**Freestanding collaborative palletizer with vacuum gripper**

**Who needs it and why**
- Integrators of packing lines want a ready station to put at the end of a customer's conveyor.
- Their customers pack food and household goods. People there stack the cartons by hand today.

**What it must do**
- Pick closed cartons from a conveyor at its front, which may slope by up to 10°.
- Stack them on two 1,200 x 800 mm pallets, one on each side, up to 1,600 mm above the floor. An empty pallet is 144 mm high.
- Cartons: up to 21 kg, top faces from 300 x 200 to 600 x 400 mm, 100 to 400 mm high.
- At least six cartons a minute, two shifts a day.
- Take other grippers on a tool flange to ISO 9409-1-80-6-M8.

**Site**
- Stands on uneven floors without anchors.
- At most 500 kg. Moved by fork truck, with forks up to 150 mm wide, through a 1.6 m gate after a short strip-down.
- 230 V single phase, 1,500 W on average; plant air at 6 bar.
- Indoors, with cardboard dust.

**Safety and service**
- People work next to it. The stop function meets PL d, category 3, of ISO 13849-1.
- Nothing sinks or falls when power fails. If the air fails, there is time to set the carton down.
- Wearing parts and drive electronics can be changed on site while the machine stands.

**Making and cost**
- 300 a year, at a middle price.
- The maker is a machine builder with sheet-metal, welding and machining shops. Its milling machine can't take a welded frame of cabinet size, and tooling must pay back at this volume.

The designer's answer:

**Reaching the far carton**

I start with the pallets. They stand against the sides of the base, so the centre of the farthest small carton lies about 1,200 mm from the turning axis. The gripper's lips must get down to 244 mm, for a 100 mm carton on an empty pallet. They must rise to 2,000 mm, to lift a 400 mm carton over a full stack.

A four-axis arm would be cheaper, but it keeps its tool level and can't follow a sloping conveyor. I take six axes.

The next choice is a short arm on a lift column or a long one on a fixed pedestal. The wrist pitch axis runs 299 mm above the lips, so it travels from 543 to 2,299 mm. The tool hangs 150 mm to the side, so that axis works at a radius of 1,190 mm. There a 1,300 mm arm covers only 2 x 523 = 1,046 mm of those 1,756 mm. It would need a lift of about 0.71 m, which is a seventh axis with its own guides and brake. I choose the pedestal, with 950 mm from shoulder to elbow and 770 mm from elbow to wrist. The mounting face is at 1,060 mm and the shoulder axis at 1,275 mm. The farthest point then needs 1,570 of the 1,720 mm.

**The shoulder carries most of it**

With the arm level, the carton alone asks 21 x 9.81 x 1.72 = 354 N·m of J2. The arm and gripper bring that to an estimated 950 N·m. J2 gets a size 50 strain wave reducer of 160:1, rated at 688 and good for 1,400 N·m at peak. So it runs above its rating at full stretch, but below the mean of 1,096 that it bears, and the arm is seldom level: I estimate 516 N·m rms over a cycle. The motor's 3,200 rpm gives 120°/s.

The other joints have less to do. By estimate J3 needs 375 of its 382 N·m, J4 86 of 98 and J5 74 of 87. J3's 2% on an estimate doesn't show that it holds: its load has to be worked out from weighed links.

The same 950 N·m tilts J1. Its size 40 reducer has a bearing good for 849 N·m. A size 50 unit is 214 mm across and doesn't fit the 180 mm shoulder. I add a second crossed roller bearing in the foot instead. A steel spacer, ground to the step measured on each pair, keeps the two from straining each other.

Every joint is a cartridge: hollow reducer, frameless motor, spring-applied brake, two code rings, reader and drive board. It is built and run in on the bench, then slid into its housing from the output side. Building the joint up inside the housing would save the motor case, but the seats for stator and bearing would then have to be bored deep in a casting. J2's brake holds 10 x 160 = 1,600 N·m, 1.7 times its load.

**Metal for 300 arms a year**

The housings are hollow and curved, with a branch to the next link. Die-casting tools don't pay at 300 a year, so they are sand-cast in A356 on cores, and only seats, ends, rims and holes are machined. The upper arm between them is drawn 6061 tube, 115 x 6 mm. J2's full peak gives 1,400,000 / 49,400 = 28 MPa where its ends are bored out to 104 mm, and about 36 across the screw holes there. Trebled at a hole's edge, that swings by ±54; 6061-T6 bears ±97. Motor cases, carriers and hubs are turned from 6061 bar, and the couplings from 7075. Each coupling takes the next link on radial screws, so joints come apart without breaking a bond.

Black ABS caps close the housings. There are five shapes, and their moulds are the tooling I'm least sure of.

**Standing without anchors**

Feet only under the deck, 300 mm either side of the middle like the rear pair, would give 370 x 9.81 x 0.30 = 1,090 N·m against tipping. J2's peak is 1,400. Ballast would eat the mass limit, so I use outriggers, 2,400 mm over their ends. The line from an outer foot to the rear foot passes 642 mm from the column's axis. The cabinet's mass sits further back, nearer that line, so I count 0.55 m: 2,000 N·m, 1.4 times the peak as it lifts a level arm.

The outriggers are 60 mm square tubes in sleeves, held by three screws each. Without them the base is 1,300 mm wide, and 1,430 mm long over its feet. Two openings in each side of the deck, 188 mm wide and 100 mm clear of the floor, take the forks.

The cabinet's side panels must come off for wiring, so they can't carry the arm. A 180 x 180 x 5 mm steel column does, at about 14 of 235 MPa in J2's worst stop. The frame doesn't fit the milling machine. The arm's seat is therefore faced in the welded frame, and its blind holes are drilled through a jig.

**Holding cardboard**

Forty bellows cups of 40 mm stand in five rows of eight under an extruded aluminium box. The smallest carton covers 18 of them. Each seals about 970 mm², so even 0.2 bar of vacuum holds 18 x 970 x 0.02 = 350 N, against 206 N of weight. A restrictor in each cup limits the leak of the open ones.

Two ejectors sit in a block at one end of the gripper, so the suction needs no long hose. A 6 L receiver behind a non-return valve covers an air failure. From 6 down to 3 bar it gives 18 NL, and the ejectors take 4.7 NL/s: just under four seconds.

**Past six joints**

Power and bus run inside, through a tube that turns with each output. The bore is 22 mm in the large joints and 14 mm in the small ones. Air runs outside in a 27 mm conduit, clamped at four places, with a bow at the shoulder and a loop at the elbow. Three tubes cross J6 in two or more loose turns round the gripper's stem, which gives it ±360°.

One 48 V supply drives the motors through two contactors in series. A second, with a buffer battery, keeps logic and encoders alive. The brakes have their own rail, which the safety relay cuts, so they close whatever a drive board does.

**Putting it together**

The base is welded and coated, then beam, outriggers and cabinet are bolted on. The foot is dowelled to the top plate. J1 and J2 are joined on the bench and set into it, and the links follow outwards with the ready-made harness fed through. Gripper, conduit and tubes go on last.

For service, a cap comes off with three screws. Then board, carrier, code rings and brake come out to the rear, with the arm propped but not taken apart. On J6 the vacuum switch comes off first.

**Against the brief**

- Pallets and stack height: met for reach, 1,570 of 1,720 mm. Clearance, from elbow to full stack and from wrist to cabinet at the nearest low cartons, is to be tested.
- 21 kg: J2 exceeds its rated torque with the arm level. Heat and life over two shifts are to be tested.
- Carton sizes: the smallest covers 18 cups. At 0.2 bar they hold only 1.7 times the weight at rest, so the arm may lift only once the vacuum switch reads 0.3 bar: 18 x 970 x 0.03 = 524 N, 2.5 times. J1's full speed adds 21 x 1.2 x 2.09² = 110 N sideways, or 220 N of grip at a friction of 0.5. That leaves 1.2 times, not the usual 2, so J1 must slow for small, heavy cartons. Whether the ejectors get there with the other 22 cups open is to be tested. Grip on dusty or porous board is to be tested.
- Six a minute: to be tested. A quarter turn of J1 takes 0.75 s at full speed.
- Sloping conveyor: met, J4 (±180°) and J5 (±170°) tilt the gripper well beyond 10°.
- Tool flange: met, with six M8 on 80 mm, a 50 H7 recess and an 8 H7 pin hole.
- Uneven floor, no anchors: seven levelling feet take up the floor, and the margin is 1.4 against J2's peak as it lifts a level arm. A 14 N·m brake on J2 would put 14 x 160 = 2,240 N·m on the base when it catches the arm at speed, more than the 2,000. So J2 has one of 10 N·m, which puts 1,600 on it when a level arm sinks. A rising one also lifts the shoulder, 642 mm from the feet's line, with at least (1,600 + 950) / 1.72 = 1,480 N. With that it is 1,600 + 1,480 x 0.642 = 2,550 N·m: missed. With the arm upright, a stop also pushes the shoulder sideways at 1,275 mm, with at least 1,600 / 1.72 = 930 N. That makes 1,600 + 930 x 1.275 = 2,790 N·m, more than the 2,000, so feet can lift until the arm has stopped: missed. The controller must keep J2 slow enough in both cases for the base to settle back; how slow is to be tested. J2's motor pushes in the same way, so the controller must also hold it below 2,000 / (1 + 1.275 / 1.72) = 1,150 N·m in both. The arm runs on further with that brake, and a stop at full reach is to be tested.
- Mass: estimated at 370 to 420 kg, to be weighed.
- Gate and forks: met. The forks enter from the side, so the 1,430 mm counts at the 1,600 mm gate; the openings are 188 mm for 150 mm forks.
- 1,500 W average, and sealing against dust: to be tested.
- PL d, category 3: two channels and two contactors are laid out for it; to be validated. Contact forces on people are to be measured. At 120°/s and 1.72 m the carton moves at 3.6 m/s, too fast to hit anyone, so people can't work next to it yet: missed. Safety scanners must slow the arm to what those forces allow while someone is in reach, at the cost of cycle time, and a two-channel speed monitor must stop it if it doesn't slow. How many scanners it takes, where they sit and what fields they watch has to be worked out, since full pallets block their view; so has where the monitor gets two independent readings of the speed. The model below has no scanners, no speed monitor and no buffer for the motors yet, and these three hold up its release.
- Power failure: met for the arm, whose brakes close without current and hold at least 1.7 times the load, and for the carton while the plant's air lasts. If both fail, the carton can drop after about four seconds: missed. The motors' supply needs a buffer too, big enough for the arm to set the carton down in that time; the longest way down, up to 1,756 mm, is to be timed, also with the arm slowed for someone in reach. The supply's DC-OK contact, which drops the safety relay when the mains fail, must then wait until the carton is down. Air failure: just under four seconds, to be tested at both speeds too.
- Service on site: met for cups, brakes and drive boards. A reducer wears too, but comes out only once the links beyond it are off; how to lift those on site has to be worked out.
- Cost and tooling: not costed; moulds and patterns must be, before release.

Some weak spots remain. J2's torque turns a corner from the shoulder's neck into the bulkhead above J1's reducer, where I estimate 74 MPa, a swing of ±37. Sand-cast A356 bears about ±60 if it is hardened to T6 and free of large pores, so the castings must be ordered in T6, and the first one gets strain gauges. The conduit is too short for the elbow folded right back with J4 at its end, so the controller bars that pair of angles. It also limits J5 and J6 together, for the tubes' sake. As the coils open, a turn may brush the tool socket, which I'll watch on the first machine; if it does, the socket needs a guard.

design.py (build123d, millimetres) builds the pieces and their assembly, and ends with product, the parts list, where each made piece names the folder of its shop programs. Its other words: bodies: what moves as one, the first standing still; joins: how the copies of a body hold; joints: a tree, each at 0 in the pose drawn; couples: gears, screws, belts and cables; cables: drawn only; order: each copy with the way it comes from, and how far; show: about six seconds of the product at work; yearly: how many are made in a year; spec: the ratings, loads, sizes and flows of such a product; drives: what moves each axis; tools: tool points with their payload; tolerances: datums, sizes and fits that matter, by piece. Part 1 of 5:

FILE: design.py
"""Cobot palletizer: a six-axis arm with a vacuum gripper, on a control cabinet and a steel deck with outriggers."""

import functools
import math
from collections import defaultdict
from types import SimpleNamespace as Sizes

from build123d import *


# ---- Axes and pose
MOUNT_Z = 1060  # floor to the arm's mounting face
UPPER_ARM = 950  # J2 to J3
FOREARM = 770  # J3 to J5
J1_ANGLE = -2
J2_ANGLE = 26.5  # forward from upright
FOREARM_DIP = 30.5  # below level

# ---- Fits and threads
FIT = 0.06  # play of a pilot, taken off the shaft
BOND = 0.06  # glue line, on the diameter
LEAD = 0.6  # lead-in chamfers
PITCH = {3: 0.5, 4: 0.7, 5: 0.8, 6: 1, 8: 1.25, 10: 1.5, 12: 1.75, 16: 2}
TAP_DRILL = {3: 2.5, 4: 3.3, 5: 4.2, 6: 5, 8: 6.8, 10: 8.5, 12: 10.2, 16: 14}
CLEAR = {3: 3.4, 4: 4.5, 5: 5.5, 6: 6.6, 8: 9, 10: 11, 12: 13.5, 16: 17.5}
HEAD = {3: 5.5, 4: 7, 5: 8.5, 6: 10, 8: 13, 10: 16, 12: 18}  # ISO 4762
KEY = {3: 2.5, 4: 3, 5: 4, 6: 5, 8: 6, 10: 8, 12: 10}
FLATS = {4: 7, 5: 8, 6: 10, 10: 16, 12: 18, 16: 24}  # ISO 4017, ISO 4032
G18, G14 = (9.73, 0.907), (13.16, 1.337)  # ISO 228 pipe threads: diameter, pitch

# ---- Joint cartridges. Along z towards the output, from the seat of the reducer's flange
MOTOR_85 = Sizes(name="85x13", od=85, stack=13, winding=5.5, gap_d=63, bore=51, rim=2.2, slots=18, poles=20, torque=1.4, rpm=3000, grams=(170, 130, 110))
MOTOR_115 = Sizes(name="115x25", od=115, stack=25, winding=6.5, gap_d=87, bore=72, rim=2.8, slots=24, poles=28, torque=4.3, rpm=3200, grams=(550, 370, 367))
MOTOR_115L = Sizes(name="115x50", od=115, stack=50, winding=6.5, gap_d=87, bore=72, rim=2.8, slots=24, poles=28, torque=8.2, rpm=3200, grams=(1250, 370, 680))
AIR_GAP = 0.6
SMALL = Sizes(name="small", series=6805, journal=25, bearing=37, waves=3, wall=11, brake_seat=24, ring_seat=22, shaft_bore=19, tube=18, tube_wall=2, steady=6703, tube_seat=17, steady_d=23,
              build="small", brake=68, discs=1, brake_length=14, brake_pcd=58, brake_m=3, brake_sink=3, brake_screw=20, brake_torque=2, brake_grams=(270, 35), carrier=93, carrier_bore=71, carrier_pcd=81, carrier_m=3, carrier_screw=30,
              board=90, board_hole=20, post_pcd=78, notch=(35, 8), gap_pad=(27, 14, 44), phase_d=2.2, core_d=3, loops=(24, 24, 27.5))
LARGE = Sizes(name="large", series=6808, journal=40, bearing=52, waves=4, wall=14, brake_seat=38, ring_seat=36, shaft_bore=30, tube=28, tube_wall=3, steady=6705, tube_seat=25, steady_d=32,
              build="large", brake=96, discs=1, brake_length=22, brake_pcd=84, brake_m=4, brake_sink=4, brake_screw=25, brake_torque=8, brake_grams=(850, 110), carrier=126, carrier_bore=99, carrier_pcd=112, carrier_m=4, carrier_screw=40,
              board=124, board_hole=26, post_pcd=112, notch=(57, 16), gap_pad=(31, 22, 72), phase_d=4.4, core_d=5.5, loops=(36, 40, 45.5))
SMALL.plugs = Sizes(plus=(-22, 27), minus=(-22, -27), branch=(-10, -33), bus_tube=(-33, 17), bus_gap=(-33, -17), brake=(-12, 29), encoder=(-5, 16), heat=(9, -37),
                    motor=[(39, y) for y in (-3.5, 0, 3.5)])  # seen from the rear
LARGE.plugs = Sizes(plus=(-28, 42), minus=(-28, -42), branch=(-44, 31), bus_tube=(-46, 16), bus_gap=(-46, -16), brake=(-16, 51), encoder=(-14, 19.5), heat=(-14, -52),
                    motor=[(47, y) for y in (-21, 0, 21)])
LONG = Sizes(**{**vars(LARGE), **dict(build="long", discs=2, brake_length=27, brake_sink=9, brake_torque=10, brake_grams=(1000, 190))})  # J2: the same magnet on two discs, with softer springs, so that a stop tips the base less; with the arm upright its feet can still lift
SIZE_25 = Sizes(name="25", ratio=100, rated=87, peak=204, od=110, flange=9, pcd=102, count=12, m=4, screw=20, body=90, depth=27.5, face=21, bore=29, shaft=35,
                out_d=76, out_pcd=62, out_m=4, out_screw=16, in_d=42, in_pcd=35.5, in_m=3, in_z=-37, in_screw=25, grams=(1290, 450, 160),
                case_flange=4, sleeve=94, bulkhead=13, web=8, shroud=122, socket=107, coupling=16, radial_m=5, radial_count=8, radial_screw=12, motor=MOTOR_85, rear=SMALL)
SIZE_32 = Sizes(name="32", ratio=100, rated=98, peak=204, od=142, flange=11, pcd=132, count=12, m=5, screw=25, body=115, depth=32.5, face=25, bore=29, shaft=44,  # its motor sets both torques
                out_d=97, out_pcd=72, out_m=5, out_screw=20, in_d=42, in_pcd=35.5, in_m=3, in_z=-42, in_screw=25, grams=(2550, 850, 400),
                case_flange=5, sleeve=121, bulkhead=16, web=10, shroud=154, socket=137, coupling=20, radial_m=6, radial_count=12, radial_screw=16, motor=MOTOR_85, rear=SMALL)
SIZE_40 = Sizes(name="40", ratio=160, rated=382, peak=841, od=170, flange=14, pcd=158, count=12, m=6, screw=35, body=140, depth=40, face=30, bore=46, shaft=55,
                out_d=118, out_pcd=88, out_m=8, out_screw=25, in_d=64, in_pcd=55, in_m=4, in_z=-48, in_screw=35, grams=(4200, 1500, 650),
                case_flange=9, sleeve=146, bulkhead=19, web=12, shroud=180, socket=161, coupling=26, radial_m=8, radial_count=12, radial_screw=20, motor=MOTOR_115, rear=LARGE)
SIZE_50 = Sizes(name="50", ratio=160, rated=688, peak=1400, od=214, flange=18, pcd=200, count=16, m=8, screw=40, body=180, depth=48, face=36, bore=52, shaft=62,  # it bears a mean of 1,096 N m
                out_d=150, out_pcd=122, out_m=8, out_screw=25, in_d=70, in_pcd=61, in_m=4, in_z=-56, in_screw=60, grams=(7750, 2850, 900),
                case_flange=9, sleeve=186, bulkhead=22, web=12, shroud=226, socket=207, coupling=26, radial_m=8, radial_count=12, radial_screw=20, motor=MOTOR_115L, rear=LONG)
SIZES, REARS = (SIZE_25, SIZE_32, SIZE_40, SIZE_50), (SMALL, LARGE, LONG)
BEARING_WIDTH, WAVE_SPRING, STEADY_WIDTH = 7, 2, 4  # the rotor's rear bearing and its spring; the cable tube's bearing
WAVE_STRIP = 0.5  # the thickness of that spring
BEARING_GRIP, SLIP = 0.01, 0.03  # a bearing's ring that is pressed, and a code ring or bearing that is slid on
HUB_SEAT, HUB_PILOT, HUB_BOSS = 4, 4, 10  # the cable tube's hub: in the output, in the next link, in the hollow shaft
CASE_STEP, CARRIER_LIP, BRAKE_FLAT = 5, (2, 2.5), 0.8  # the wall behind the reducer; the lip that centres the carrier on the case, thick and long
MOTOR_RING, OUTPUT_RING, CODE_FACE, RING_HUB_END, STEADY_AT = (1.5, 6), 7.5, 10, 15.5, 16.2  # behind the brake: the motor ring's hub, the output ring's back, both tracks, the output ring's hub, the bearing
SHIM, SHIM_D = 0.5, {17: 24, 22: 30, 25: 35, 36: 45}  # DIN 988, under each code ring; 0.1 to 0.9 thick, picked so that the track stands 1 +-0.1 from its sensor
ENCODER_ROOM, CARRIER_FLOOR, SET_SCREW = 12.6, 9, 3
READER_D, READER_HOLE, READER_PCD, READER_RECESS, SIGNAL_R = 69, 32, 61, 1, 32.5  # the brake's and the reader's leads leave at that radius
LEAD_SLOT, SIGNAL_SLOT, SLOT_R = 16, 12, 5  # open at the side, for leads with their plugs on: the motor's at +y, the brake's and the reader's at -y
BOARD_T, BOARD_GAP, POST_ANGLE, GAP_PAD_T, TOOL_PITCH = 1.6, 3, 60, 3.5, 2  # JST PH
CONTROL_D, GRIP_FLANGE, TIE, TIE_AT = 4, 2, (4.8, 1.2), 6  # the control cable; the grommet that grips the harness in each board; the tie round each carrier
BAND_T, BAND_STRETCH, SEAM = 1.5, 1.2, 1
for k in REARS:
    k.pilot = k.carrier - 2 * CARRIER_LIP[0]
    k.groove_r = k.carrier_bore / 2 + 3
    k.gap = k.carrier / 2 + 1 + max(k.core_d, CONTROL_D) / 2  # where the harness passes the carrier
    k.length = k.brake_length + ENCODER_ROOM + CARRIER_FLOOR
for s in SIZES:
    s.hub = s.shaft + 8
    s.stack_z = s.in_z - 2 - s.motor.stack  # the stator's shoulder
    s.rotor_z = s.stack_z - 2
    s.wall_z = s.rotor_z - s.motor.winding
    s.case_z = s.wall_z - s.rear.wall
    s.brake_z = s.case_z - s.rear.brake_length
    s.floor_z = s.brake_z - ENCODER_ROOM
    s.carrier_z = s.floor_z - CARRIER_FLOOR
    s.board_z = s.carrier_z - BOARD_GAP

# ---- Arm housings, in the frame of their cartridge; the outlet to the next link lies along +x at z = side
UPPER_TUBE = Sizes(d=115, wall=6, seat=104, spigot=36, spigot_wall=8, m=6, screw=12, count=8, screw_at=17)
FORE_TUBE = Sizes(d=90, wall=4.5, seat=82, spigot=30, spigot_wall=5.5, m=5, screw=10, count=6, screw_at=15)
SHOULDER = Sizes(size=SIZE_40, wall=6, r=90, half=90, reach=110, step=-14, side=-80, seam=-114, knee=-90, slope=21.5, top=-202, edge=16, standoff=45,
                 outlet=140, joint=SIZE_50, neck=((20, 83), (50, 86), (80, 94), (101, 108), (112, 113)), neck_walls=(9, 9, 10, 10, 10))  # the radial wall at each point of the neck
UPPER_ROOT = Sizes(size=SIZE_50, wall=6, r=113, half=88, side=-80, seam=-186, knee=0, slope=0, top=-237, edge=18, standoff=45, outlet=245, tube=UPPER_TUBE,
                   belly=((26, 113), (-10, 116), (-50, 121), (-86, 122), (-130, 112), (-181, 88)),
                   flare=((0, 112, 72), (40, 109, 71), (80, 99, 68), (120, 85, 64), (160, 70, 60), (200, 59, 58), (235, 57.5, 57.5)))
UPPER_HEAD = Sizes(size=SIZE_40, wall=6, r=90, half=93, side=-103, seam=-180, knee=0, slope=0, top=-230, edge=14, standoff=45, outlet=181, tube=UPPER_TUBE,
                   belly=((20, 90), (-20, 94), (-65, 102), (-103, 105), (-144, 101), (-175, 93)),
                   flare=((0, 95, 68), (30, 93, 67), (60, 86, 65), (90, 76, 62), (120, 66, 60), (150, 59, 58), (175, 57.5, 57.5)))
ELBOW = Sizes(size=SIZE_32, wall=5, r=77, half=77, reach=87, step=-3, side=-69, seam=-101, knee=-42, slope=26, top=-172, edge=16, standoff=45,
              outlet=123, joint=SIZE_40, neck=((15, 68), (45, 70), (75, 80), (95, 90)), neck_walls=(5, 5.5, 7.5, 7.5))
FORE_HEAD = Sizes(size=SIZE_25, wall=5, r=61, half=61, side=-45, seam=-72, knee=-35, slope=26, top=-143, edge=12, standoff=20,
                  outlet=120, tube=FORE_TUBE, neck=((15, 53), (60, 54), (90, 51), (114, 45)))
WRIST = Sizes(size=SIZE_25, wall=5, r=61, half=61, side=-45, seam=-72, knee=-35, slope=26, top=-143, edge=12, standoff=20,
              outlet=84, joint=SIZE_25, neck=((15, 52), (35, 53), (58, 59), (66, 61)))
BLEND, STEP_BLEND = 8, 10  # between a housing and its outlet; along the edge of its swelling
BULKHEAD_LIP, BULKHEAD_BLEND = 10, 8  # in the shoulder: the radius of the bulkhead's edge in the neck, and its fillet to the neck's wall
CAP_WALL, CAP_DRAFT, CAP_WELL, CAP_SEAL = 3, 1.2, 9.5, 2  # wall, screw wells and seal
SEAL_WASHER = (4.3, 9, 0.8)  # closes each screw hole in a cap
FOOT_H, FOOT_D, FOOT_PCD, FOOT_FLANGE, FOOT_WAIST = 105, 222, 200, 14, 76
FOOT_SOCKET_X, FOOT_SOCKET_Z, FOOT_SOCKET_D, FOOT_SOCKET_M, FOOT_SOCKET_THREAD = -89, 50, 40, 32, 8  # the spot face for the arm's socket
FOOT_BOLT_ANGLES = [22.5 + 45 * k for k in range(8)]
FOOT_DOWELS, DOWEL_HOLE, DOWEL_SLOT = ((0, 98), (98, 0)), 8.05, 1.5  # the second stands in a slot that points at the first
# J1 has a second crossed roller bearing, in the foot, which takes about half of the tilt: 490 N m stay on the reducer's at full reach, and 730 of its 849 at J2's peak
BASE_BEARING = Sizes(width=25, pitch_d=124, body=146, flange=13, setback=1, screw=65, out_screw=50, grams=(1500, 1650))
FOOT_COUPLING, FOOT_COUPLING_BORE, FOOT_SCREW, FOOT_SCREW_D, COVER_T = 22, 50, 25, 181, 0.8  # under that bearing; its radial screws, the circle of their heads, and their white covers
CONE_LENGTH = 146  # the forearm's root, from the output of J4 to the tube
FLANGE_H, FLANGE_D, FLANGE_PCD, FLANGE_RECESS = 42, 100, 80, 50  # ISO 9409-1-80-6-M8
CONDUIT_D, CLAMP_W, CLAMP_T, HOLDER_RISE, HOLDER_FOOT = 27, 18, 0.8, 27, 22
BAND_ANGLES, HOLDER_TURNS = (25, 55, -8, -8), (-22, 8, -20, 30)  # the conduit's holders, from the near side towards the back of the arm; how far each clamp is turned on its saddle
UPPER_TUBE.worm_at, FORE_TUBE.worm_at = -48, 80  # the screw of each band, from its holder
SWITCH_POST, SWITCH_PLATE_D, SWITCH_PLATE_T = 30, 92, 6

# ---- Gripper, from the top of its profile
STEM_D, STEM_H, STEM_FLANGE, STEM_PCD = 42, 80, 10, 28
ADAPTER = (130, 165, 8)
ADAPTER_SCREWS = (50, 72)
PROFILE_L, PROFILE_W, PROFILE_H, PROFILE_WALL, PROFILE_FLOOR, PROFILE_RIB = 310, 250, 46, 3, 4, 2.6
EJECTOR_BLOCK_T, END_BLOCK_T, BLOCK_OVER, GASKET_T, GASKET_GAP = 22, 14, 1, 1, 0.85
EJECTOR_Y, EJECTOR_D, EJECTOR_SEAT, EXHAUST_AT, EJECTOR_CHANNEL, END_CHANNEL = 48, 11.8, 32, -15, 3, 9
BLOW_OFF_X = 80  # a port in the far screw land
CUP_D, CUP_PITCH, CUP_COUNT, CUP_STEM, CUP_H = 40, (41, 48), (8, 5), 10, 47

# ---- Base
DECK_Z, DECK_T, DECK_X, DECK_W = 130, 15, (-627, 752), 740
SKIRT_T, SKIRT_LIP, SKIRT_Z, FORK_Z, GUIDE_Z = 5, 30, 80, 100, 8
FORK_X = (-240, -52, 232, 420)  # the two fork openings, either side of the pallet guide
BEAM_X, BEAM_W, BEAM_H, BEAM_WALL, BEAM_HALF = -597, 60, 50, 4, 430
BEAM_BOLTS = (-285, -225, 225, 285)
SLEEVE_W, SLEEVE_WALL, SLEEVE_Y = 70, 4, (400, 650)
OUTRIGGER_W, OUTRIGGER_WALL, OUTRIGGER_Y = 60, 6, (435, 1195)
OUTRIGGER_SCREWS = (462, 512, 562)
INNER_FOOT_Y, OUTER_FOOT_Y, REAR_FOOT = 600, 1145, (722, 300)
BOSS_D, BOSS_H = 40, 40
INSERT_D, INSERT_H, PACKER_W = 25, 20, 40  # threads for the outriggers' feet; the packer between beam and sleeve

# ---- Cabinet
FRONT_X, REAR_X, HALF_W, CORNER_R, SHEET = -305, 733, 232, 22, 2
SLOPE_X, SLOPE_DROP, REAR_R = 273, 190, 20
TOP_T, TOP_EDGE = 20, 10
SEAT_SCREW, SEAT_THREAD, SEAT_DRILL = 25, 13.5, 16  # the arm's M10 screws and their blind holes, which end above the column's weld
WINDOW_X, WINDOW_Z, PANEL_GAP, RIM_T, RIM_LAP = (-222, 668), (166, 987), 2, 5, 26
PANEL_SCREW_X, PANEL_SCREW_Z, PANEL_SCREW_IN = (59, 470), (355, 735), 14
FRONT_Z, FRONT_SCREW_Y = (194, 993), 196
VENT_AT, VENT_D, VENT_PITCH, VENT_HOLE = (292, 861), 110, 9, 5.5
FAN, FAN_PCD, FAN_T = 120, 105, 25
INLET_AT = (560, 300)  # in the far panel
POCKET_AT, POCKET_W, POCKET_DEPTH, ISOLATOR_PCD = (412, 833), 92, 45, 48
POCKET_LAND = 10  # the rim reaches round the pocket, behind the panel
AIR_INLET, GLANDS = (110, 232), ((138, 161, 32), (-127, 161, 20))
LAMPS = ((247, -165), (247, 165))
STOP_AT, RESET_AT, RELEASE_AT, TOUCH_AT, TOUCH_CUT = (380, -165), (380, 165), (380, 100), (215, 0), (200, 310)  # down the slope, and across
COLUMN_W, COLUMN_WALL, COLUMN_PLATE, COLUMN_PLATE_T, COLUMN_BOLT = 180, 5, 300, 15, (122, 70)
GUSSET, GUSSET_T = (55, 150), 8
ANGLE_W, ANGLE_T, ANGLE_L, ANGLE_BOLT_Y = 40, 4, 160, 55
BACK_Y, BACK_X, BACK_TOP, BACK_FLANGE, BACK_T, BACK_NOTCH = 45, 630, 730, 32, 3, (165, 180)
RIVET_HOLE, RIVET_HEAD = 7, 1  # blind rivet nuts M5 in the back plate
SIDE_EARTH, FRONT_EARTH = (-150, 400), (-60, 400)  # a stud inside each panel
SHELF_X, SHELF_Y, SHELF_T, SHELF_POST = (-255, -30), (-165, -60), 10, 20
CONDUIT_AT, CONDUIT_HOLE, CONDUIT_AIM, ARM_GLAND_AT, ARM_GLAND_M = (-120, -125), 24, 228, (-235, 0), 25
SLOPE = math.degrees(math.atan2(SLOPE_DROP, REAR_X - SLOPE_X))


# ================================================================ Features

def half_section(*points):
    """A section about the z axis through points (r, z); a third number is the radius of the arc that ends there."""
    with BuildSketch(Plane.XZ) as section:
        with BuildLine():
            for a, b in zip(points, points[1:] + points[:1]):
                if len(b) > 2:
                    RadiusArc(a[:2], b[:2], b[2])
                elif math.dist(a[:2], b) > 1e-6:
                    Line(a[:2], b)
        make_face()
    return section.sketch


def turned(outside, inside):
    """The section of a turned piece; both lists run from its +z end to its -z end."""
    return half_section(*outside, *reversed(inside))


def ring(inner, outer, z0, z1):
    return half_section((inner / 2, z0), (outer / 2, z0), (outer / 2, z1), (inner / 2, z1))


def polar(d, count, start=0):
    return [(d / 2 * math.cos(math.radians(start + 360 * k / count)), d / 2 * math.sin(math.radians(start + 360 * k / count))) for k in range(count)]


def drilled(at, along, d, depth, blind=False, cbore=None, csk=0, ream=False):
    return Sizes(at=Vector(at), along=Vector(along).normalized(), d=d, depth=depth, blind=blind, cbore=cbore, csk=csk, ream=ream, tap=0)


def tapped(at, along, m, depth, blind=True, pitch=None, deep=0):
    """Thread m, depth long; a blind one is drilled three pitches further, or as deep as given."""
    hole = drilled(at, along, round((m - pitch) * 20) / 20 if pitch else TAP_DRILL[m], deep or depth + 3 * (pitch or PITCH[m]) * blind, blind)
    hole.tap, hole.tap_depth, hole.pitch = m, depth, pitch or PITCH[m]
    return hole


def drill(holes):
    """Cuts the holes out of the piece that is being built."""
    tools = []
    for h in holes:
        r = h.d / 2
        wall = [(h.tap / 2, -0.5), (h.tap / 2, h.tap_depth), (r, h.tap_depth)] if h.tap else [(r, -0.5)]
        if h.cbore:
            wall = [(h.cbore[0] / 2, -0.5), (h.cbore[0] / 2, h.cbore[1]), (r, h.cbore[1])]
        if h.csk:
            wall = [(h.csk / 2 + 0.5, -0.5), (r, h.csk / 2 - r)]
        tool = Solid.revolve(half_section((0, -0.5), *wall, (r, h.depth), (0, h.depth + 0.6 * r * h.blind)).face(), 360, Axis.Z)
        tools.append(Plane(h.at, z_dir=h.along) * tool)
    add(tools, mode=Mode.SUBTRACT)


def radial(d, count, start, z, place=Location()):
    """Planes on a cylinder of diameter d about the z axis of place, each with its z pointing outwards."""
    return [Plane(place * Rot(0, 0, start + 360 * k / count) * Pos(d / 2, 0, z) * Rot(0, 90, 0)) for k in range(count)]


def sunk(m, d):
    """How far a countersunk head lies under a cylinder of diameter d, so that its rim doesn't stand out."""
    return round((1.12 * m) ** 2 / d + 0.1, 1)


def radial_countersinks(planes, m, d, depth):
    return [drilled(p.origin, -p.z_dir, CLEAR[m], depth, csk=round(2.24 * m + 2 * sunk(m, d), 2)) for p in planes]


UP, DOWN, FLIP = (0, 0, 1), (0, 0, -1), Rot(180, 0, 0)
ON_BASE = (Align.CENTER, Align.CENTER, Align.MIN)


# ================================================================ Joint cartridges: made pieces

def slot(width, r, way, z0, z1):
    """Cuts a slot that is open towards +y or -y (way 1 or -1), with its floor at radius r, out of the piece that is being built."""
    with BuildSketch(Plane.XY.offset(z0)) as section:
        with Locations((0, way * (r + 30))):
            RectangleRounded(width, 60, SLOT_R)
    extrude(section.sketch, z1 - z0, mode=Mode.SUBTRACT)


def board_posts(k):
    return polar(k.post_pcd, 3, POST_ANGLE)


def motor_case_section(s):
    m, k, rear_r, pilot = s.motor, s.rear, s.rear.carrier / 2 + 0.5, (s.rear.pilot - SLIP) / 2
    mouth_z, lip_z = -s.depth - 1, s.case_z + CARRIER_LIP[1] + 0.5
    neck = [(s.sleeve / 2, mouth_z - CASE_STEP + 1), (s.sleeve / 2 - 1, mouth_z - CASE_STEP), (rear_r, mouth_z - CASE_STEP)] if s.sleeve > 2 * rear_r else []
    outside = [(s.od / 2 - LEAD, 0), (s.od / 2, -LEAD), (s.od / 2, -s.case_flange), (s.sleeve / 2, -s.case_flange), *neck,
               (rear_r, lip_z + LEAD), (rear_r - LEAD, lip_z), (pilot, lip_z), (pilot, s.case_z + LEAD), (pilot - LEAD, s.case_z)]
    inside = [(s.body / 2 + LEAD, 0), (s.body / 2, -LEAD), (s.body / 2, mouth_z), (m.od / 2 + LEAD, mouth_z), (m.od / 2, mouth_z - LEAD),
              (m.od / 2, s.stack_z), (m.od / 2 - m.rim + 1, s.stack_z), (m.od / 2 - m.rim + 1, s.wall_z),
              (k.bearing / 2 + LEAD, s.wall_z), (k.bearing / 2, s.wall_z - LEAD), (k.bearing / 2, s.wall_z - BEARING_WIDTH - WAVE_SPRING),
              (k.bearing / 2 - 3, s.wall_z - BEARING_WIDTH - WAVE_SPRING), (k.bearing / 2 - 3, s.case_z)]
    return outside, inside


def motor_case_holes(s):
    k = s.rear
    return ([drilled((x, y, 0), DOWN, CLEAR[s.m], s.case_flange) for x, y in polar(s.pcd, s.count)]
            + [tapped((x, y, s.case_z), UP, k.brake_m, k.wall, blind=False) for x, y in polar(k.brake_pcd, 3, 60)]
            + [tapped((x, y, s.case_z), UP, k.carrier_m, 2 * k.carrier_m + 1.5) for x, y in polar(k.carrier_pcd, 3)])


def motor_case_slots(s):
    return [(LEAD_SLOT, s.rear.brake / 2 + 0.5, 1, s.case_z, s.wall_z + 4)]


def motor_case(s):
    """Seats the reducer, the stator and the rear bearing, all bored in one chucking."""
    with BuildPart() as case:
        revolve(turned(*motor_case_section(s)), Axis.Z)
        drill(motor_case_holes(s))
        for sizes in motor_case_slots(s):
            slot(*sizes)
    return case.part


def rotor_shaft_section(s, stock=0.0):
    """From the face of the wave generator: cup, rotor seat, journal (with stock for grinding), brake seat, code ring seat."""
    m, k, at = s.motor, s.rear, lambda z: z - s.in_z
    seat, room, journal = (m.bore - BOND) / 2, s.in_pcd / 2 - s.in_m, (k.journal + BEARING_GRIP) / 2 + stock
    ring_r, (shoulder, end) = (k.ring_seat - SLIP) / 2, [at(s.brake_z - z + SHIM) for z in MOTOR_RING]
    outside = [(m.bore / 2 + 2, 4), (m.bore / 2 + 2, 0), (seat, 0), (seat, at(s.rotor_z) + LEAD), (seat - LEAD, at(s.rotor_z)), (k.journal / 2 + 1.5, at(s.rotor_z)),
               (k.journal / 2 + 1.5, at(s.wall_z)), (journal, at(s.wall_z)), (journal, at(s.wall_z) - BEARING_WIDTH - 1),
               ((k.brake_seat - FIT) / 2, at(s.wall_z) - BEARING_WIDTH - 2.5), ((k.brake_seat - FIT) / 2, shoulder),
               (ring_r, shoulder), (ring_r, end + 0.4), (ring_r - 0.4, end)]
    inside = [(s.in_d / 2 + 0.5, 4), (s.in_d / 2, 3.5), (s.in_d / 2, 0), (room, 0), (room, at(s.rotor_z) + 6), (k.shaft_bore / 2, at(s.rotor_z) + 6), (k.shaft_bore / 2, end)]
    return outside, inside


def rotor_shaft_holes(s):
    return [drilled((x, y, 0), DOWN, round(1.2 * s.in_m, 1), s.in_z - s.rotor_z) for x, y in polar(s.in_pcd, 6, 30)]


def rotor_shaft(s):
    with BuildPart() as shaft:
        revolve(turned(*rotor_shaft_section(s)), Axis.Z)
        drill(rotor_shaft_holes(s))
        with Locations((s.rear.brake_seat / 2 - BRAKE_FLAT, 0, s.case_z - s.in_z)):  # the flat that drives the brake disc
            Box(5, 20, 40, align=(Align.MIN, Align.CENTER, Align.MAX), mode=Mode.SUBTRACT)
    return shaft.part


def tube_hub_section(s):
    r, boss, bore = (s.hub - FIT) / 2, s.bore / 2 - 1.5, (s.rear.tube + BOND) / 2
    outside = [(r - LEAD, HUB_PILOT), (r, HUB_PILOT - LEAD), (r, LEAD - HUB_SEAT), (r - LEAD, -HUB_SEAT), (boss, -HUB_SEAT), (boss, -HUB_SEAT - HUB_BOSS)]
    inside = [(bore - s.rear.tube_wall + 1, HUB_PILOT), (bore - s.rear.tube_wall, HUB_PILOT - 2), (bore - s.rear.tube_wall, 0), (bore, 0), (bore, LEAD - HUB_SEAT - HUB_BOSS), (bore + LEAD, -HUB_SEAT - HUB_BOSS)]
    return outside, inside


def tube_hub(s):
    """Carries the cable tube, and centres the next link on the reducer's output."""
    with BuildPart() as hub:
        revolve(turned(*tube_hub_section(s)), Axis.Z)
    return hub.part


def cable_tube_section(s):
    """From the output's face; the output's code ring and its shim stop against the shoulder, and the bearing runs on the same seat."""
    k, seat = s.rear, (s.rear.tube_seat - SLIP) / 2
    shoulder, end, bore = s.brake_z - s.face - OUTPUT_RING + SHIM, s.brake_z - s.face - STEADY_AT - STEADY_WIDTH - 0.6, k.tube / 2 - k.tube_wall
    return [(k.tube / 2, 0), (k.tube / 2, shoulder), (seat, shoulder), (seat, end + 0.4), (seat - 0.4, end)], [(bore, 0), (bore, end + LEAD), (bore + LEAD, end)]


def cable_tube(s):
    with BuildPart() as tube:
        revolve(turned(*cable_tube_section(s)), Axis.Z)
    return tube.part


def carrier_section(k):
    """From the motor case's rear face: lip, room for the brake, the reader's recess and the bearing's seat, all bored in one chucking."""
    r, lip, floor, steady = k.carrier / 2, CARRIER_LIP[1], -k.brake_length - ENCODER_ROOM, -k.brake_length - STEADY_AT
    room, seat = READER_HOLE / 2 + 1.5, (k.steady_d - BEARING_GRIP) / 2
    return ([(r - LEAD, lip), (r, lip - LEAD), (r, 1 - k.length), (r - 1, -k.length)],
            [(k.pilot / 2 + 0.4, lip), (k.pilot / 2, lip - 0.4), (k.pilot / 2, 0), (k.carrier_bore / 2, 0), (k.carrier_bore / 2, floor), (READER_D / 2, floor), (READER_D / 2, floor - READER_RECESS),
             (room, floor - READER_RECESS), (room, steady + 0.4), (seat + 0.4, steady + 0.4), (seat, steady), (seat, steady - STEADY_WIDTH), (seat - 1.2, steady - STEADY_WIDTH), (seat - 1.2, -k.length)])


def carrier_holes(k):
    grip = k.carrier_screw - 2 * k.carrier_m
    return ([drilled((x, y, -k.length), UP, CLEAR[k.carrier_m], k.length, cbore=(2 * k.carrier_m, k.length - grip)) for x, y in polar(k.carrier_pcd, 3)]
            + [tapped((x, y, -k.length), UP, 4, 8) for x, y in board_posts(k)]
            + [tapped((x, y, -k.length), UP, 3, CARRIER_FLOOR - READER_RECESS, blind=False) for x, y in polar(READER_PCD, 2, 30)])


def carrier_slots(k):
    return [(LEAD_SLOT, k.groove_r, 1, -k.length, CARRIER_LIP[1]), (SIGNAL_SLOT, SIGNAL_R - 2, -1, -k.length, CARRIER_FLOOR + 3 - k.length)]


def carrier(k):
    """Covers the brake, centres the encoders' reader and the cable tube's bearing, and is the heat sink of the drive board."""
    with BuildPart() as cup:
        revolve(turned(*carrier_section(k)), Axis.Z)
        drill(carrier_holes(k))
        for sizes in carrier_slots(k):
            slot(*sizes)
    return cup.part


def board_outline(k):
    with BuildSketch() as outline:
        Circle(k.board / 2)
        with PolarLocations(k.board / 2, 2, 90):
            SlotCenterToCenter(k.board - 2 * k.notch[0], k.notch[1], mode=Mode.SUBTRACT)
        Circle(k.board_hole / 2, mode=Mode.SUBTRACT)
    return outline.sketch


def drive_board(k):
    with BuildPart() as board:
        extrude(board_outline(k), BOARD_T)
        with Locations(*board_posts(k)):
            Hole(4.3 / 2)
    return board.part


def coupling_section(s):
    r, room = (s.socket - FIT) / 2, s.socket / 2 - 2 * s.radial_m - 5
    return ([(r - 1, s.coupling), (r, s.coupling - 1), (r, LEAD), (r - LEAD, 0)],
            [(room, s.coupling), (room, s.web), (s.hub / 2, s.web), (s.hub / 2, LEAD), (s.hub / 2 + LEAD, 0)])


def output_holes(s):
    return [drilled((x, y, s.web), DOWN, CLEAR[s.out_m], s.web) for x, y in polar(s.out_pcd, 12, 15)]


def coupling_radials(s):
    depth = s.radial_screw + 2 - (s.shroud - s.socket) // 2 + 2
    return [tapped(p.origin, -p.z_dir, s.radial_m, depth) for p in radial(s.socket, s.radial_count, 180 / s.radial_count, s.coupling / 2)]


def socket_screws(s, place=Location()):
    """Where the radial screws stand in the link that slides over a coupling; place is the reducer's output face."""
    return radial(s.shroud - 2 * BAND_T, s.radial_count, 180 / s.radial_count, s.coupling / 2, place)


def socket_holes(s, place=Location()):
    return radial_countersinks(socket_screws(s, place), s.radial_m, s.shroud, (s.shroud - s.socket) / 2)


def coupling(s):
    """Screwed to the reducer's output; the next link slides over it and is held by radial screws."""
    with BuildPart() as flange:
        revolve(turned(*coupling_section(s)), Axis.Z)
        drill(output_holes(s) + coupling_radials(s))
    return flange.part


def joint_band(s):
    """An elastic band over the radial screws, in the groove between two housings; it is drawn unstretched."""
    with BuildPart() as band:
        revolve(ring(s.shroud - BAND_STRETCH - 2 * BAND_T, s.shroud - BAND_STRETCH, 0, s.coupling), Axis.Z)
    return band.part


def make_motor_case_25(): return motor_case(SIZE_25)
def make_motor_case_32(): return motor_case(SIZE_32)
def make_motor_case_40(): return motor_case(SIZE_40)
def make_motor_case_50(): return motor_case(SIZE_50)
def make_rotor_shaft_85x13(): return rotor_shaft(SIZE_25)
def make_rotor_shaft_115x25(): return rotor_shaft(SIZE_40)
def make_rotor_shaft_115x50(): return rotor_shaft(SIZE_50)
def make_tube_hub_25(): return tube_hub(SIZE_25)
def make_tube_hub_32(): return tube_hub(SIZE_32)
def make_tube_hub_40(): return tube_hub(SIZE_40)
def make_tube_hub_50(): return tube_hub(SIZE_50)
def make_cable_tube_25(): return cable_tube(SIZE_25)
def make_cable_tube_32(): return cable_tube(SIZE_32)
def make_cable_tube_40(): return cable_tube(SIZE_40)
def make_cable_tube_50(): return cable_tube(SIZE_50)
def make_board_carrier_small(): return carrier(SMALL)
def make_board_carrier_large(): return carrier(LARGE)
def make_board_carrier_long(): return carrier(LONG)
def make_drive_board_small(): return drive_board(SMALL)
def make_drive_board_large(): return drive_board(LARGE)
def make_coupling_flange_25(): return coupling(SIZE_25)
def make_coupling_flange_32(): return coupling(SIZE_32)
def make_coupling_flange_40(): return coupling(SIZE_40)
def make_coupling_flange_50(): return coupling(SIZE_50)
def make_joint_band_25(): return joint_band(SIZE_25)
def make_joint_band_32(): return joint_band(SIZE_32)
def make_joint_band_40(): return joint_band(SIZE_40)
def make_joint_band_50(): return joint_band(SIZE_50)


# ================================================================ Cast housings and their caps

STOCK = 2.5  # on the castings' machined faces
PRINT = 30  # how far skin and core run on past a finished face


def outlet_of(h):
    """The outlet's end face, with z pointing out of the housing."""
    return Pos(h.outlet, 0, h.side) * Rot(0, 90, 0)


def crown(h, inset=0.0, z=0.0):
    """The housing's outline under its cap: round, or swelling on the side away from the outlet."""
    half = h.half - inset
    with BuildSketch(Plane.XY.offset(z)) as outline:
        if hasattr(h, "reach"):
            with Locations((2 * h.half - h.reach, 0)):
                Circle(2 * h.half - inset)
            Rectangle(2 * h.reach, 2 * half, align=(Align.MAX, Align.CENTER), mode=Mode.INTERSECT)
            fillet(outline.vertices().filter_by(lambda v: v.X < -1), 0.65 * h.half - inset)
        Circle(half)
    return outline.sketch


def behind_seam(h, gap):
    """All that lies more than gap behind the housing's rim, which is level up to the knee and then rises towards the outlet."""
    z, far = h.seam - gap, 160
    with BuildPart() as space:
        with BuildSketch(Plane.XZ):
            Polygon((-far, -400), (far, -400), (far, z - (far - h.knee) * math.tan(math.radians(h.slope))), (h.knee, z), (-far, z), align=None)
        extrude(amount=far, both=True)
    return space.part


def rim_end(h):
    return h.seam - (h.half - h.knee) * math.tan(math.radians(h.slope))


def barrel(h, inset=0.0):
    """The housing about its own axis, running on past both ends; inset gives the room in it."""
    front, rear = h.size.face + PRINT, rim_end(h) - PRINT
    with BuildPart() as body:
        if hasattr(h, "belly"):
            curve = [(r - inset, z) for z, r in h.belly]
            with BuildSketch(Plane.XZ):
                with BuildLine():
                    Spline(*curve, tangents=((0, -1), (-0.25, -1)))
                    Polyline(curve[-1], (curve[-1][0], rear), (0, rear), (0, front), (curve[0][0], front), curve[0])
                make_face()
            revolve(axis=Axis.Z)
        elif hasattr(h, "reach"):
            step = h.step - inset
            extrude(crown(h, inset, rear), front - rear)
            revolve(half_section((0, step + 0.2 * h.r), (h.r / 2 - inset, step + 0.2 * h.r), (2 * h.r - inset, step - 0.4 * h.r), (2 * h.r, rear), (0, rear)), Axis.Z, mode=Mode.INTERSECT)
            fillet(body.faces().filter_by(GeomType.CONE)[0].outer_wire().edges(), STEP_BLEND - inset)
            split(bisect_by=Plane.YZ, keep=Keep.BOTTOM)
            revolve(ring(0, 2 * (h.r - inset), rear, front), Axis.Z)
        else:
            revolve(ring(0, 2 * (h.r - inset), rear, front), Axis.Z)
    return body.part


def outlet_bore(h):
    """The cored radius in the outlet's end."""
    return h.joint.socket / 2 - STOCK - 0.5 if hasattr(h, "joint") else h.tube.seat / 2 - h.tube.spigot_wall


def outlet_end(h):
    return h.outlet + (h.tube.spigot if hasattr(h, "tube") else 0)


def outlet(h, inset=0.0):
    """The neck or flare that leads to the next link, running on past its end; inset gives the room in it."""
    end = outlet_end(h) + PRINT
    with BuildPart() as neck:
        if hasattr(h, "flare"):
            rows = [(x, wide - 1.1 * inset, high - inset) for x, wide, high in h.flare]
            rows[-1] = (rows[-1][0], *[outlet_bore(h) if inset else h.tube.d / 2] * 2)
            for x, wide, high in rows:
                with BuildSketch(Plane((x, 0, h.side), x_dir=(0, 1, 0), z_dir=(1, 0, 0))):
                    Ellipse(wide, high)
            loft()
            with BuildSketch(Plane((rows[-1][0], 0, h.side), x_dir=(0, 1, 0), z_dir=(1, 0, 0))):
                Circle(rows[-1][1])
            extrude(amount=end - rows[-1][0])
        else:
            walls = h.neck_walls if inset and hasattr(h, "neck_walls") else [inset] * len(h.neck)
            curve = [(x, h.side + (min(r - wall, outlet_bore(h)) if inset and hasattr(h, "joint") else r - wall)) for (x, r), wall in zip(h.neck, walls)]
            curve[-1] = (curve[-1][0], h.side + outlet_bore(h)) if inset else curve[-1]
            with BuildSketch(Plane.XZ):
                with BuildLine():
                    Spline(*curve, tangents=((1, 0), (1, 0)))
                    Polyline(curve[-1], (end, curve[-1][1]), (end, h.side), (curve[0][0], h.side), curve[0])
                make_face()
            revolve(axis=Axis((0, 0, h.side), (1, 0, 0)))
    return neck.part


def housing_skin(h):
    with BuildPart() as skin:
        add(barrel(h))
        add(outlet(h))
        crease = skin.edges(Select.NEW)
        if crease:
            fillet(crease, BLEND)
    return skin.part


def housing_room(h):
    """What the core leaves hollow; a bulkhead for the reducer's screws stays, and stock in every bore."""
    s = h.size
    seat, back = STOCK - s.case_flange, -s.case_flange - s.bulkhead
    shroud, pilot, front = shroud_bore(h) / 2 - STOCK, s.sleeve / 2 - STOCK, s.face + PRINT
    with BuildPart() as walled:
        add(barrel(h, h.wall))
        revolve(half_section((0, back), (pilot, back), (pilot + 60, back - 30), (pilot + 60, -400), (0, -400)), Axis.Z, mode=Mode.INTERSECT)
        fillet(walled.edges(Select.NEW), 4)
    bulkhead = half_section((0, back - 1), (pilot, back - 1), (h.r - 0.5, back - 1 - (h.r - pilot) / 2), (h.r - 0.5, front), (0, front)).face()
    if h is SHOULDER:
        bulkhead = bulkhead.fillet_2d(BULKHEAD_LIP, bulkhead.vertices().group_by(Axis.Z)[0])
    with BuildPart() as passage:
        add(outlet(h, h.wall))
        revolve(bulkhead, Axis.Z, mode=Mode.SUBTRACT)
        if h is SHOULDER:  # J2's torque passes from the neck into the bulkhead here
            fillet(passage.edges(Select.NEW).sort_by(Axis.X)[1:], BULKHEAD_BLEND)
    with BuildPart() as room:
        revolve(half_section((0, front), (shroud, front), (shroud, seat + 3.2), (shroud - 3, seat + 0.2, 3), (pilot, seat), (pilot, back - 5), (0, back - 5)), Axis.Z)
        add([walled.part, passage.part])
    return room.part


def shroud_bore(h):
    return max(h.size.od + 1, 2 * h.r - 12)


def housing_holes(h):
    s = h.size
    return [tapped((x, y, -s.case_flange), DOWN, s.m, s.screw - s.flange - s.case_flange + max(1.5, s.m / 4)) for x, y in polar(s.pcd, s.count)]


def spigot_holes(t, planes):
    return [tapped(p.origin - p.z_dir * (t.d - t.seat) / 2, -p.z_dir, t.m, t.spigot_wall + 1, blind=False) for p in planes]


def outlet_holes(h):
    if hasattr(h, "joint"):
        return socket_holes(h.joint, outlet_of(h) * FLIP)
    return spigot_holes(h.tube, radial(h.tube.d, h.tube.count, 0, h.tube.screw_at, outlet_of(h)))


def outlet_cuts(h):
    """The sections that are milled away at the outlet, from its end face."""
    if hasattr(h, "joint"):
        j = h.joint
        r, seat = j.socket / 2, j.shroud / 2 - BAND_T
        return half_section((0, -j.coupling), (r, -j.coupling), (r, -LEAD), (r + LEAD, 0), (seat, 0), (seat, -j.coupling), (seat + 5, -j.coupling), (seat + 5, 60), (0, 60))
    t = h.tube
    r = (t.seat - BOND) / 2
    return half_section((0, t.spigot), (r - LEAD, t.spigot), (r, t.spigot - LEAD), (r, 0), (t.d / 2 + 5, 0), (t.d / 2 + 5, 100), (0, 100))


def housing(h):
    s, front = h.size, h.size.face - SEAM
    pilot, shroud = (s.sleeve + FIT) / 2, shroud_bore(h) / 2
    with BuildPart() as casting:
        add(housing_skin(h))
        add(housing_room(h), mode=Mode.SUBTRACT)
        add(behind_seam(h, 0), mode=Mode.SUBTRACT)
        revolve(half_section((0, 100), (h.r + 5, 100), (h.r + 5, front), (shroud, front), (shroud, -s.case_flange), (pilot + LEAD, -s.case_flange),
                             (pilot, -s.case_flange - LEAD), (pilot, -s.case_flange - s.bulkhead - 3), (0, -s.case_flange - s.bulkhead - 3)), Axis.Z, mode=Mode.SUBTRACT)
        revolve(outlet_of(h) * outlet_cuts(h), Axis((0, 0, h.side), (1, 0, 0)), mode=Mode.SUBTRACT)
        drill(housing_holes(h) + outlet_holes(h))
    return casting.part


def cap_seat(h):
    """The top of the standoffs, on which the cap's three bosses stand."""
    return h.size.board_z - BOARD_T - h.standoff


def cap_body(h, inset=0.0):
    """The cap's outside, or the room in it, running on past the rim."""
    start, top = h.seam + 10, h.top + inset
    lean = lambda z: inset + (h.seam - z) * math.tan(math.radians(CAP_DRAFT))
    with BuildPart() as body:
        loft([crown(h, lean(start), start).face(), crown(h, lean(top), top).face()], ruled=True)
        fillet(body.faces().sort_by(Axis.Z)[0].edges(), h.edge - inset)
    return body.part


def cap_bosses(h):
    seat, r = cap_seat(h), CAP_WELL / 2 + 2
    with BuildPart() as boss:
        root, crown_z = r + 0.03 * (seat - h.top), h.top + CAP_WALL
        revolve(half_section((0, seat), (r, seat), (root, crown_z + 1), (root + 1, crown_z, -1), (root + 1, h.top + 2), (0, h.top + 2)), Axis.Z)
    return [Pos(x, y) * boss.part for x, y in board_posts(h.size.rear)]


def cap_wells(h):
    floor, r = cap_seat(h) - CAP_WALL, CAP_WELL / 2
    with BuildPart() as well:
        revolve(half_section((0, floor + CAP_WALL), (2.3, floor + CAP_WALL), (2.4, floor), (r, floor), (r + 0.03 * (floor - h.top), h.top - 1), (0, h.top - 1)), Axis.Z)
    return [Pos(x, y) * well.part for x, y in board_posts(h.size.rear)]


def cap(h):
    with BuildPart() as shell:
        add(cap_body(h))
        add(cap_body(h, CAP_WALL), mode=Mode.SUBTRACT)
        add(behind_seam(h, CAP_SEAL), mode=Mode.INTERSECT)
        add(cap_bosses(h))
        add(cap_wells(h), mode=Mode.SUBTRACT)
    return shell.part


def make_cap_seal(h):
    """Foam tape round the housing's rim, as the cap squeezes it."""
    with BuildPart() as seal:
        extrude(crown(h, 1.2, h.top), h.seam + 5 - h.top)
        extrude(crown(h, 4, h.top), h.seam + 5 - h.top, mode=Mode.SUBTRACT)
        add(behind_seam(h, 0), mode=Mode.INTERSECT)
        add(behind_seam(h, CAP_SEAL), mode=Mode.SUBTRACT)
    return seal.part


def make_shoulder_housing(): return housing(SHOULDER)
def make_upper_arm_root(): return housing(UPPER_ROOT)
def make_upper_arm_head(): return housing(UPPER_HEAD)
def make_elbow_housing(): return housing(ELBOW)
def make_forearm_head(): return housing(FORE_HEAD)
def make_wrist_housing(): return housing(WRIST)
def make_shoulder_cap(): return cap(SHOULDER)
def make_upper_arm_root_cap(): return cap(UPPER_ROOT)
def make_upper_arm_head_cap(): return cap(UPPER_HEAD)
def make_elbow_cap(): return cap(ELBOW)
def make_wrist_cap(): return cap(WRIST)


# ================================================================ Foot, tubes, forearm root, tool flange

FOOT_OUTPUT = Pos(0, 0, FOOT_H - BASE_BEARING.width) * FLIP  # the face of J1's coupling


def foot_section(stock=0.0):
    """Open at the top, where J1's second bearing turns in it, above the socket for the coupling."""
    s, top, mouth = SIZE_40, FOOT_H + stock, FOOT_H - BASE_BEARING.width
    skirt, bore, floor = s.od / 2 + 1, s.socket / 2, mouth - FOOT_COUPLING
    cored = bore - STOCK - 0.5
    rough = [(skirt - STOCK - 0.5, top), (skirt - STOCK - 0.5, mouth + STOCK + 3), (cored, mouth + STOCK)]
    socket = rough if stock else [(skirt + LEAD, top), (skirt, top - LEAD), (skirt, mouth), (bore + LEAD, mouth), (bore, mouth - LEAD), (bore, floor), (cored, floor)]
    return ([(SHOULDER.r + 0.5, top), (SHOULDER.r + 1, FOOT_WAIST), (FOOT_D / 2 - 0.5, FOOT_FLANGE, -105), (FOOT_D / 2, -stock)],
            [*socket, (cored, floor - 5), (82, floor - 19), (83.5, -stock)])

def foot_holes():
    return ([drilled((x, y, FOOT_WAIST), DOWN, CLEAR[10], FOOT_WAIST, cbore=(17, FOOT_WAIST - FOOT_FLANGE)) for x, y in polar(FOOT_PCD, 8, FOOT_BOLT_ANGLES[0])]
            + [drilled((*FOOT_DOWELS[0], 0), UP, DOWEL_HOLE, 10, blind=True, ream=True)])


def dowel_slot():
    (x0, y0), (x1, y1) = FOOT_DOWELS
    with BuildSketch() as outline:
        with Locations((x1, y1)):
            SlotCenterToCenter(DOWEL_SLOT, DOWEL_HOLE, rotation=math.degrees(math.atan2(y1 - y0, x1 - x0)))
    return outline.sketch


def foot_screws(d, place=Location()):
    """Where the radial screws of J1's coupling cross the diameter d; place is the coupling's face."""
    return radial(d, SIZE_40.radial_count, 180 / SIZE_40.radial_count, FOOT_COUPLING / 2, place)


def foot_radials():
    m, sink = SIZE_40.radial_m, 2
    return [drilled(p.origin, -p.z_dir, CLEAR[m], (FOOT_SCREW_D - SIZE_40.socket) / 2 + sink + 1, csk=round(2.24 * m + 2 * sink, 2)) for p in foot_screws(FOOT_SCREW_D + 2 * sink, FOOT_OUTPUT)]


def foot_socket_hole():
    return tapped((FOOT_SOCKET_X, 0, FOOT_SOCKET_Z), (1, 0, 0), FOOT_SOCKET_M, 14, blind=False, pitch=1.5)


def make_arm_foot():
    with BuildPart() as foot:
        revolve(turned(*foot_section()), Axis.Z)
        with BuildSketch(Plane.YZ.offset(FOOT_SOCKET_X)):
            with Locations((0, FOOT_SOCKET_Z)):
                Circle(FOOT_SOCKET_D / 2)
        extrude(amount=-20, mode=Mode.SUBTRACT)
        extrude(dowel_slot(), 10, mode=Mode.SUBTRACT)
        drill(foot_holes() + foot_radials() + [foot_socket_hole()])
    return foot.part


def foot_coupling_section():
    s, high, bore = SIZE_40, FOOT_COUPLING, FOOT_COUPLING_BORE / 2
    r, pilot, room = (s.socket - FIT) / 2, (s.hub - FIT) / 2, s.out_pcd / 2 + s.out_m + 1
    return ([(r - 1, high), (r, high - 1), (r, LEAD), (r - LEAD, 0), (pilot, 0), (pilot, LEAD - HUB_PILOT), (pilot - LEAD, -HUB_PILOT)],
            [(room, high), (room, s.web), (bore + 1, s.web), (bore, s.web - 1), (bore, -HUB_PILOT)])


def foot_coupling_radials():
    return [tapped(p.origin, -p.z_dir, SIZE_40.radial_m, FOOT_SCREW - (FOOT_SCREW_D - SIZE_40.socket) / 2 + 2) for p in foot_screws(SIZE_40.socket)]


def make_foot_coupling():
    """Centred in the inner ring of J1's second bearing, and screwed through that ring to the reducer's output."""
    with BuildPart() as flange:
        revolve(turned(*foot_coupling_section()), Axis.Z)
        drill(output_holes(SIZE_40) + foot_coupling_radials())
    return flange.part


BASE_BEARING.spacer = SIZE_40.face - SIZE_40.flange + BASE_BEARING.setback


def bearing_spacer_section(stock=0.0):
    r, bore, top, lead = SIZE_40.od / 2, (SIZE_40.body + FIT) / 2, BASE_BEARING.spacer + stock, LEAD + stock
    return ([(r - lead, top), (r, top - lead), (r, LEAD), (r - LEAD, 0)], [(bore + lead, top), (bore, top - lead), (bore, LEAD), (bore + LEAD, 0)])


def bearing_spacer_holes():
    return [drilled((x, y, 0), UP, CLEAR[SIZE_40.m], BASE_BEARING.spacer + 0.2) for x, y in polar(SIZE_40.pcd, SIZE_40.count)]


def make_bearing_spacer():
    """Between the reducer's flange and the second bearing's outer ring. It is ground to the step measured on each pair, so that neither bearing strains the other."""
    with BuildPart() as spacer:
        revolve(turned(*bearing_spacer_section()), Axis.Z)
        drill(bearing_spacer_holes())
    return spacer.part


UPPER_TUBE.length = UPPER_ARM - UPPER_ROOT.outlet - UPPER_HEAD.outlet
FORE_TUBE.length = FOREARM + ELBOW.side - ELBOW.size.face - CONE_LENGTH - FORE_HEAD.outlet


def arm_tube_section(t):
    bore, seat, deep = t.d / 2 - t.wall, t.seat / 2, t.spigot + 2
    return ([(t.d / 2, t.length), (t.d / 2, 0)],
            [(seat + LEAD, t.length), (seat, t.length - LEAD), (seat, t.length - deep), (bore, t.length - deep - 1), (bore, deep + 1), (seat, deep), (seat, LEAD), (seat + LEAD, 0)])


def arm_tube_holes(t):
    return [hole for z in (t.screw_at, t.length - t.screw_at) for hole in radial_countersinks(radial(t.d, t.count, 0, z), t.m, t.d, t.wall)]


def arm_tube(t):
    """Bonded and screwed onto a spigot at each end; the conduit's bands cover the screws."""
    with BuildPart() as tube:
        revolve(turned(*arm_tube_section(t)), Axis.Z)
        drill(arm_tube_holes(t))
    return tube.part


def make_upper_arm_tube(): return arm_tube(UPPER_TUBE)
def make_forearm_tube(): return arm_tube(FORE_TUBE)


def forearm_root_section(stock=0.0):
    """It slides over J4's coupling, so that the bonded forearm comes off in one."""
    t, s, end = FORE_TUBE, ELBOW.size, CONE_LENGTH + FORE_TUBE.spigot
    r, bore, seat, cored = (t.seat - BOND) / 2, t.seat / 2 - t.spigot_wall, s.shroud / 2 - BAND_T, s.socket / 2 - STOCK - 0.5
    spigot = [(t.d / 2, end + stock)] if stock else [(r - LEAD, end), (r, end - LEAD), (r, CONE_LENGTH)]
    band = [(ELBOW.r + 0.5, -stock)] if stock else [(seat, s.coupling), (seat, 0)]
    socket = [(cored, -stock)] if stock else [(cored, s.coupling), (s.socket / 2, s.coupling), (s.socket / 2, LEAD), (s.socket / 2 + LEAD, 0)]
    outside = [*spigot, (t.d / 2, CONE_LENGTH), (61, 60, -330), (ELBOW.r + 0.5, s.coupling + 2, -200), *[(ELBOW.r + 0.5, s.coupling)] * (not stock), *band]
    return outside, [(bore - stock, end + stock), (bore - stock, CONE_LENGTH - 10 + stock / 0.3), (bore + 25 * 0.3, CONE_LENGTH - 35), (55.5, 59), (cored, s.coupling + 12), *socket]


def forearm_root_radials():
    return spigot_holes(FORE_TUBE, radial(FORE_TUBE.d, FORE_TUBE.count, 0, CONE_LENGTH + FORE_TUBE.screw_at)) + socket_holes(ELBOW.size)


def make_forearm_root():
    with BuildPart() as cone:
        revolve(turned(*forearm_root_section()), Axis.Z)
        drill(forearm_root_radials())
    return cone.part


def tool_flange_section():
    r, hub = FLANGE_D / 2, SIZE_25.hub / 2
    return ([(r - LEAD, FLANGE_H), (r, FLANGE_H - LEAD), (r, 12), (WRIST.r - 2, 3), (WRIST.r - 2, 0)],
            [(FLANGE_RECESS / 2 + LEAD, FLANGE_H), (FLANGE_RECESS / 2, FLANGE_H - LEAD), (FLANGE_RECESS / 2, FLANGE_H - 6), (hub, FLANGE_H - 6), (hub, LEAD), (hub + LEAD, 0)])


TOOL_PORT_Z, TOOL_PORT_ANGLES = 24, (150, 210)  # the tool socket and the hand-guiding button


def tool_flange_holes():
    s = SIZE_25
    return ([drilled((x, y, FLANGE_H), DOWN, CLEAR[s.out_m], FLANGE_H, cbore=(8, FLANGE_H - s.web)) for x, y in polar(s.out_pcd, 12, 15)]
            + [tapped((x, y, FLANGE_H), DOWN, 8, 14) for x, y in polar(FLANGE_PCD, 6)]
            + [drilled((0, FLANGE_PCD / 2, FLANGE_H), DOWN, 8, 10, blind=True, ream=True)])


def tool_ports():
    return [radial(FLANGE_D, 1, a, TOOL_PORT_Z)[0] for a in TOOL_PORT_ANGLES]


def tool_flange_radials():
    return [hole for p in tool_ports() for hole in (tapped(p.origin, -p.z_dir, 8, 8, pitch=1), drilled(p.origin, -p.z_dir, 5, 30))]


def make_tool_flange():
    with BuildPart() as flange:
        revolve(turned(*tool_flange_section()), Axis.Z)
        drill(tool_flange_holes() + tool_flange_radials())
    return flange.part


def switch_plate_outline():
    with BuildSketch() as outline:
        Circle(SWITCH_PLATE_D / 2)
    return outline.sketch


def switch_plate_holes():
    return [drilled((x, y, SWITCH_PLATE_T), DOWN, CLEAR[4], SWITCH_PLATE_T) for x, y in board_posts(SMALL) + polar(30, 2, 90)]


def make_switch_plate():
    with BuildPart() as plate:
        extrude(switch_plate_outline(), SWITCH_PLATE_T)
        drill(switch_plate_holes())
    return plate.part


# ================================================================ Gripper

def stem_section():
    """From the tool flange's face downwards; the pilot, pin and screws are those of ISO 9409-1-80-6-M8."""
    pilot, r = (FLANGE_RECESS - FIT) / 2, FLANGE_D / 2
    return ([(pilot - LEAD, 5), (pilot, 5 - LEAD), (pilot, 0), (r - LEAD, 0), (r, -LEAD), (r, LEAD - STEM_FLANGE), (r - LEAD, -STEM_FLANGE), (STEM_D / 2 + 4, -STEM_FLANGE),
             (STEM_D / 2, -STEM_FLANGE - 4, -4), (STEM_D / 2, LEAD - STEM_H), (STEM_D / 2 - LEAD, -STEM_H)], [(7, 5), (7, -STEM_H)])


def stem_holes():
    return ([drilled((x, y, 0), DOWN, CLEAR[8], STEM_FLANGE) for x, y in polar(FLANGE_PCD, 6)]
            + [drilled((0, -FLANGE_PCD / 2, 0), DOWN, DOWEL_HOLE, STEM_FLANGE, ream=True)]
            + [tapped((x, y, -STEM_H), UP, 6, 14) for x, y in polar(STEM_PCD, 4, 45)])


def make_gripper_stem():
    with BuildPart() as stem:
        revolve(turned(*stem_section()), Axis.Z)
        drill(stem_holes())
    return stem.part


def corners(x, y):
    return [(a * x, b * y) for a, b in ((1, 1), (-1, 1), (-1, -1), (1, -1))]


def adapter_outline():
    with BuildSketch() as outline:
        RectangleRounded(*ADAPTER[:2], 10)
    return outline.sketch


def adapter_holes():
    return ([drilled((x, y, 0), UP, CLEAR[6], ADAPTER[2], csk=13.8) for x, y in polar(STEM_PCD, 4, 45)]
            + [drilled((x, y, 0), UP, CLEAR[6], ADAPTER[2]) for x, y in corners(*ADAPTER_SCREWS)])


def make_gripper_plate():
    with BuildPart() as plate:
        extrude(adapter_outline(), ADAPTER[2])
        drill(adapter_holes())
    return plate.part


PROFILE_SCREWS = [(y, z - PROFILE_H / 2) for across in (PROFILE_W / 2 - 6, CUP_PITCH[1] / 2) for y, z in corners(across, PROFILE_H / 2 - 6)]


def profile_section():
    """Five vacuum chambers, one over each row of cups, with a groove along each side and lands for the screws."""
    with BuildSketch() as chambers:
        with Locations((0, (PROFILE_FLOOR - PROFILE_WALL - PROFILE_H) / 2)):
            Rectangle(PROFILE_W - 2 * PROFILE_WALL, PROFILE_H - PROFILE_WALL - PROFILE_FLOOR)
        with Locations((0, -PROFILE_H / 2)):
            with GridLocations(CUP_PITCH[1], 0, CUP_COUNT[1] - 1, 1):
                Rectangle(PROFILE_RIB, PROFILE_H, mode=Mode.SUBTRACT)
            with GridLocations(PROFILE_W, 0, 2, 1):
                Rectangle(2 * (4 + PROFILE_WALL), 5 + 2 * PROFILE_WALL, mode=Mode.SUBTRACT)
        with Locations(*PROFILE_SCREWS):
            Rectangle(10, 10, mode=Mode.SUBTRACT)
        with GridLocations(2 * ADAPTER_SCREWS[1], 0, 2, 1):
            Rectangle(11, 32, mode=Mode.SUBTRACT)
    with BuildSketch() as section:
        with Locations((0, -PROFILE_H / 2)):
            Rectangle(PROFILE_W, PROFILE_H)
            with GridLocations(PROFILE_W, 0, 2, 1):
                Rectangle(8, 5, mode=Mode.SUBTRACT)
        add(chambers.sketch, mode=Mode.SUBTRACT)
        fillet(section.vertices(), 0.8)
    return section.sketch


def cup_places():
    return [((i - (CUP_COUNT[0] - 1) / 2) * CUP_PITCH[0], (j - (CUP_COUNT[1] - 1) / 2) * CUP_PITCH[1]) for j in range(CUP_COUNT[1]) for i in range(CUP_COUNT[0])]
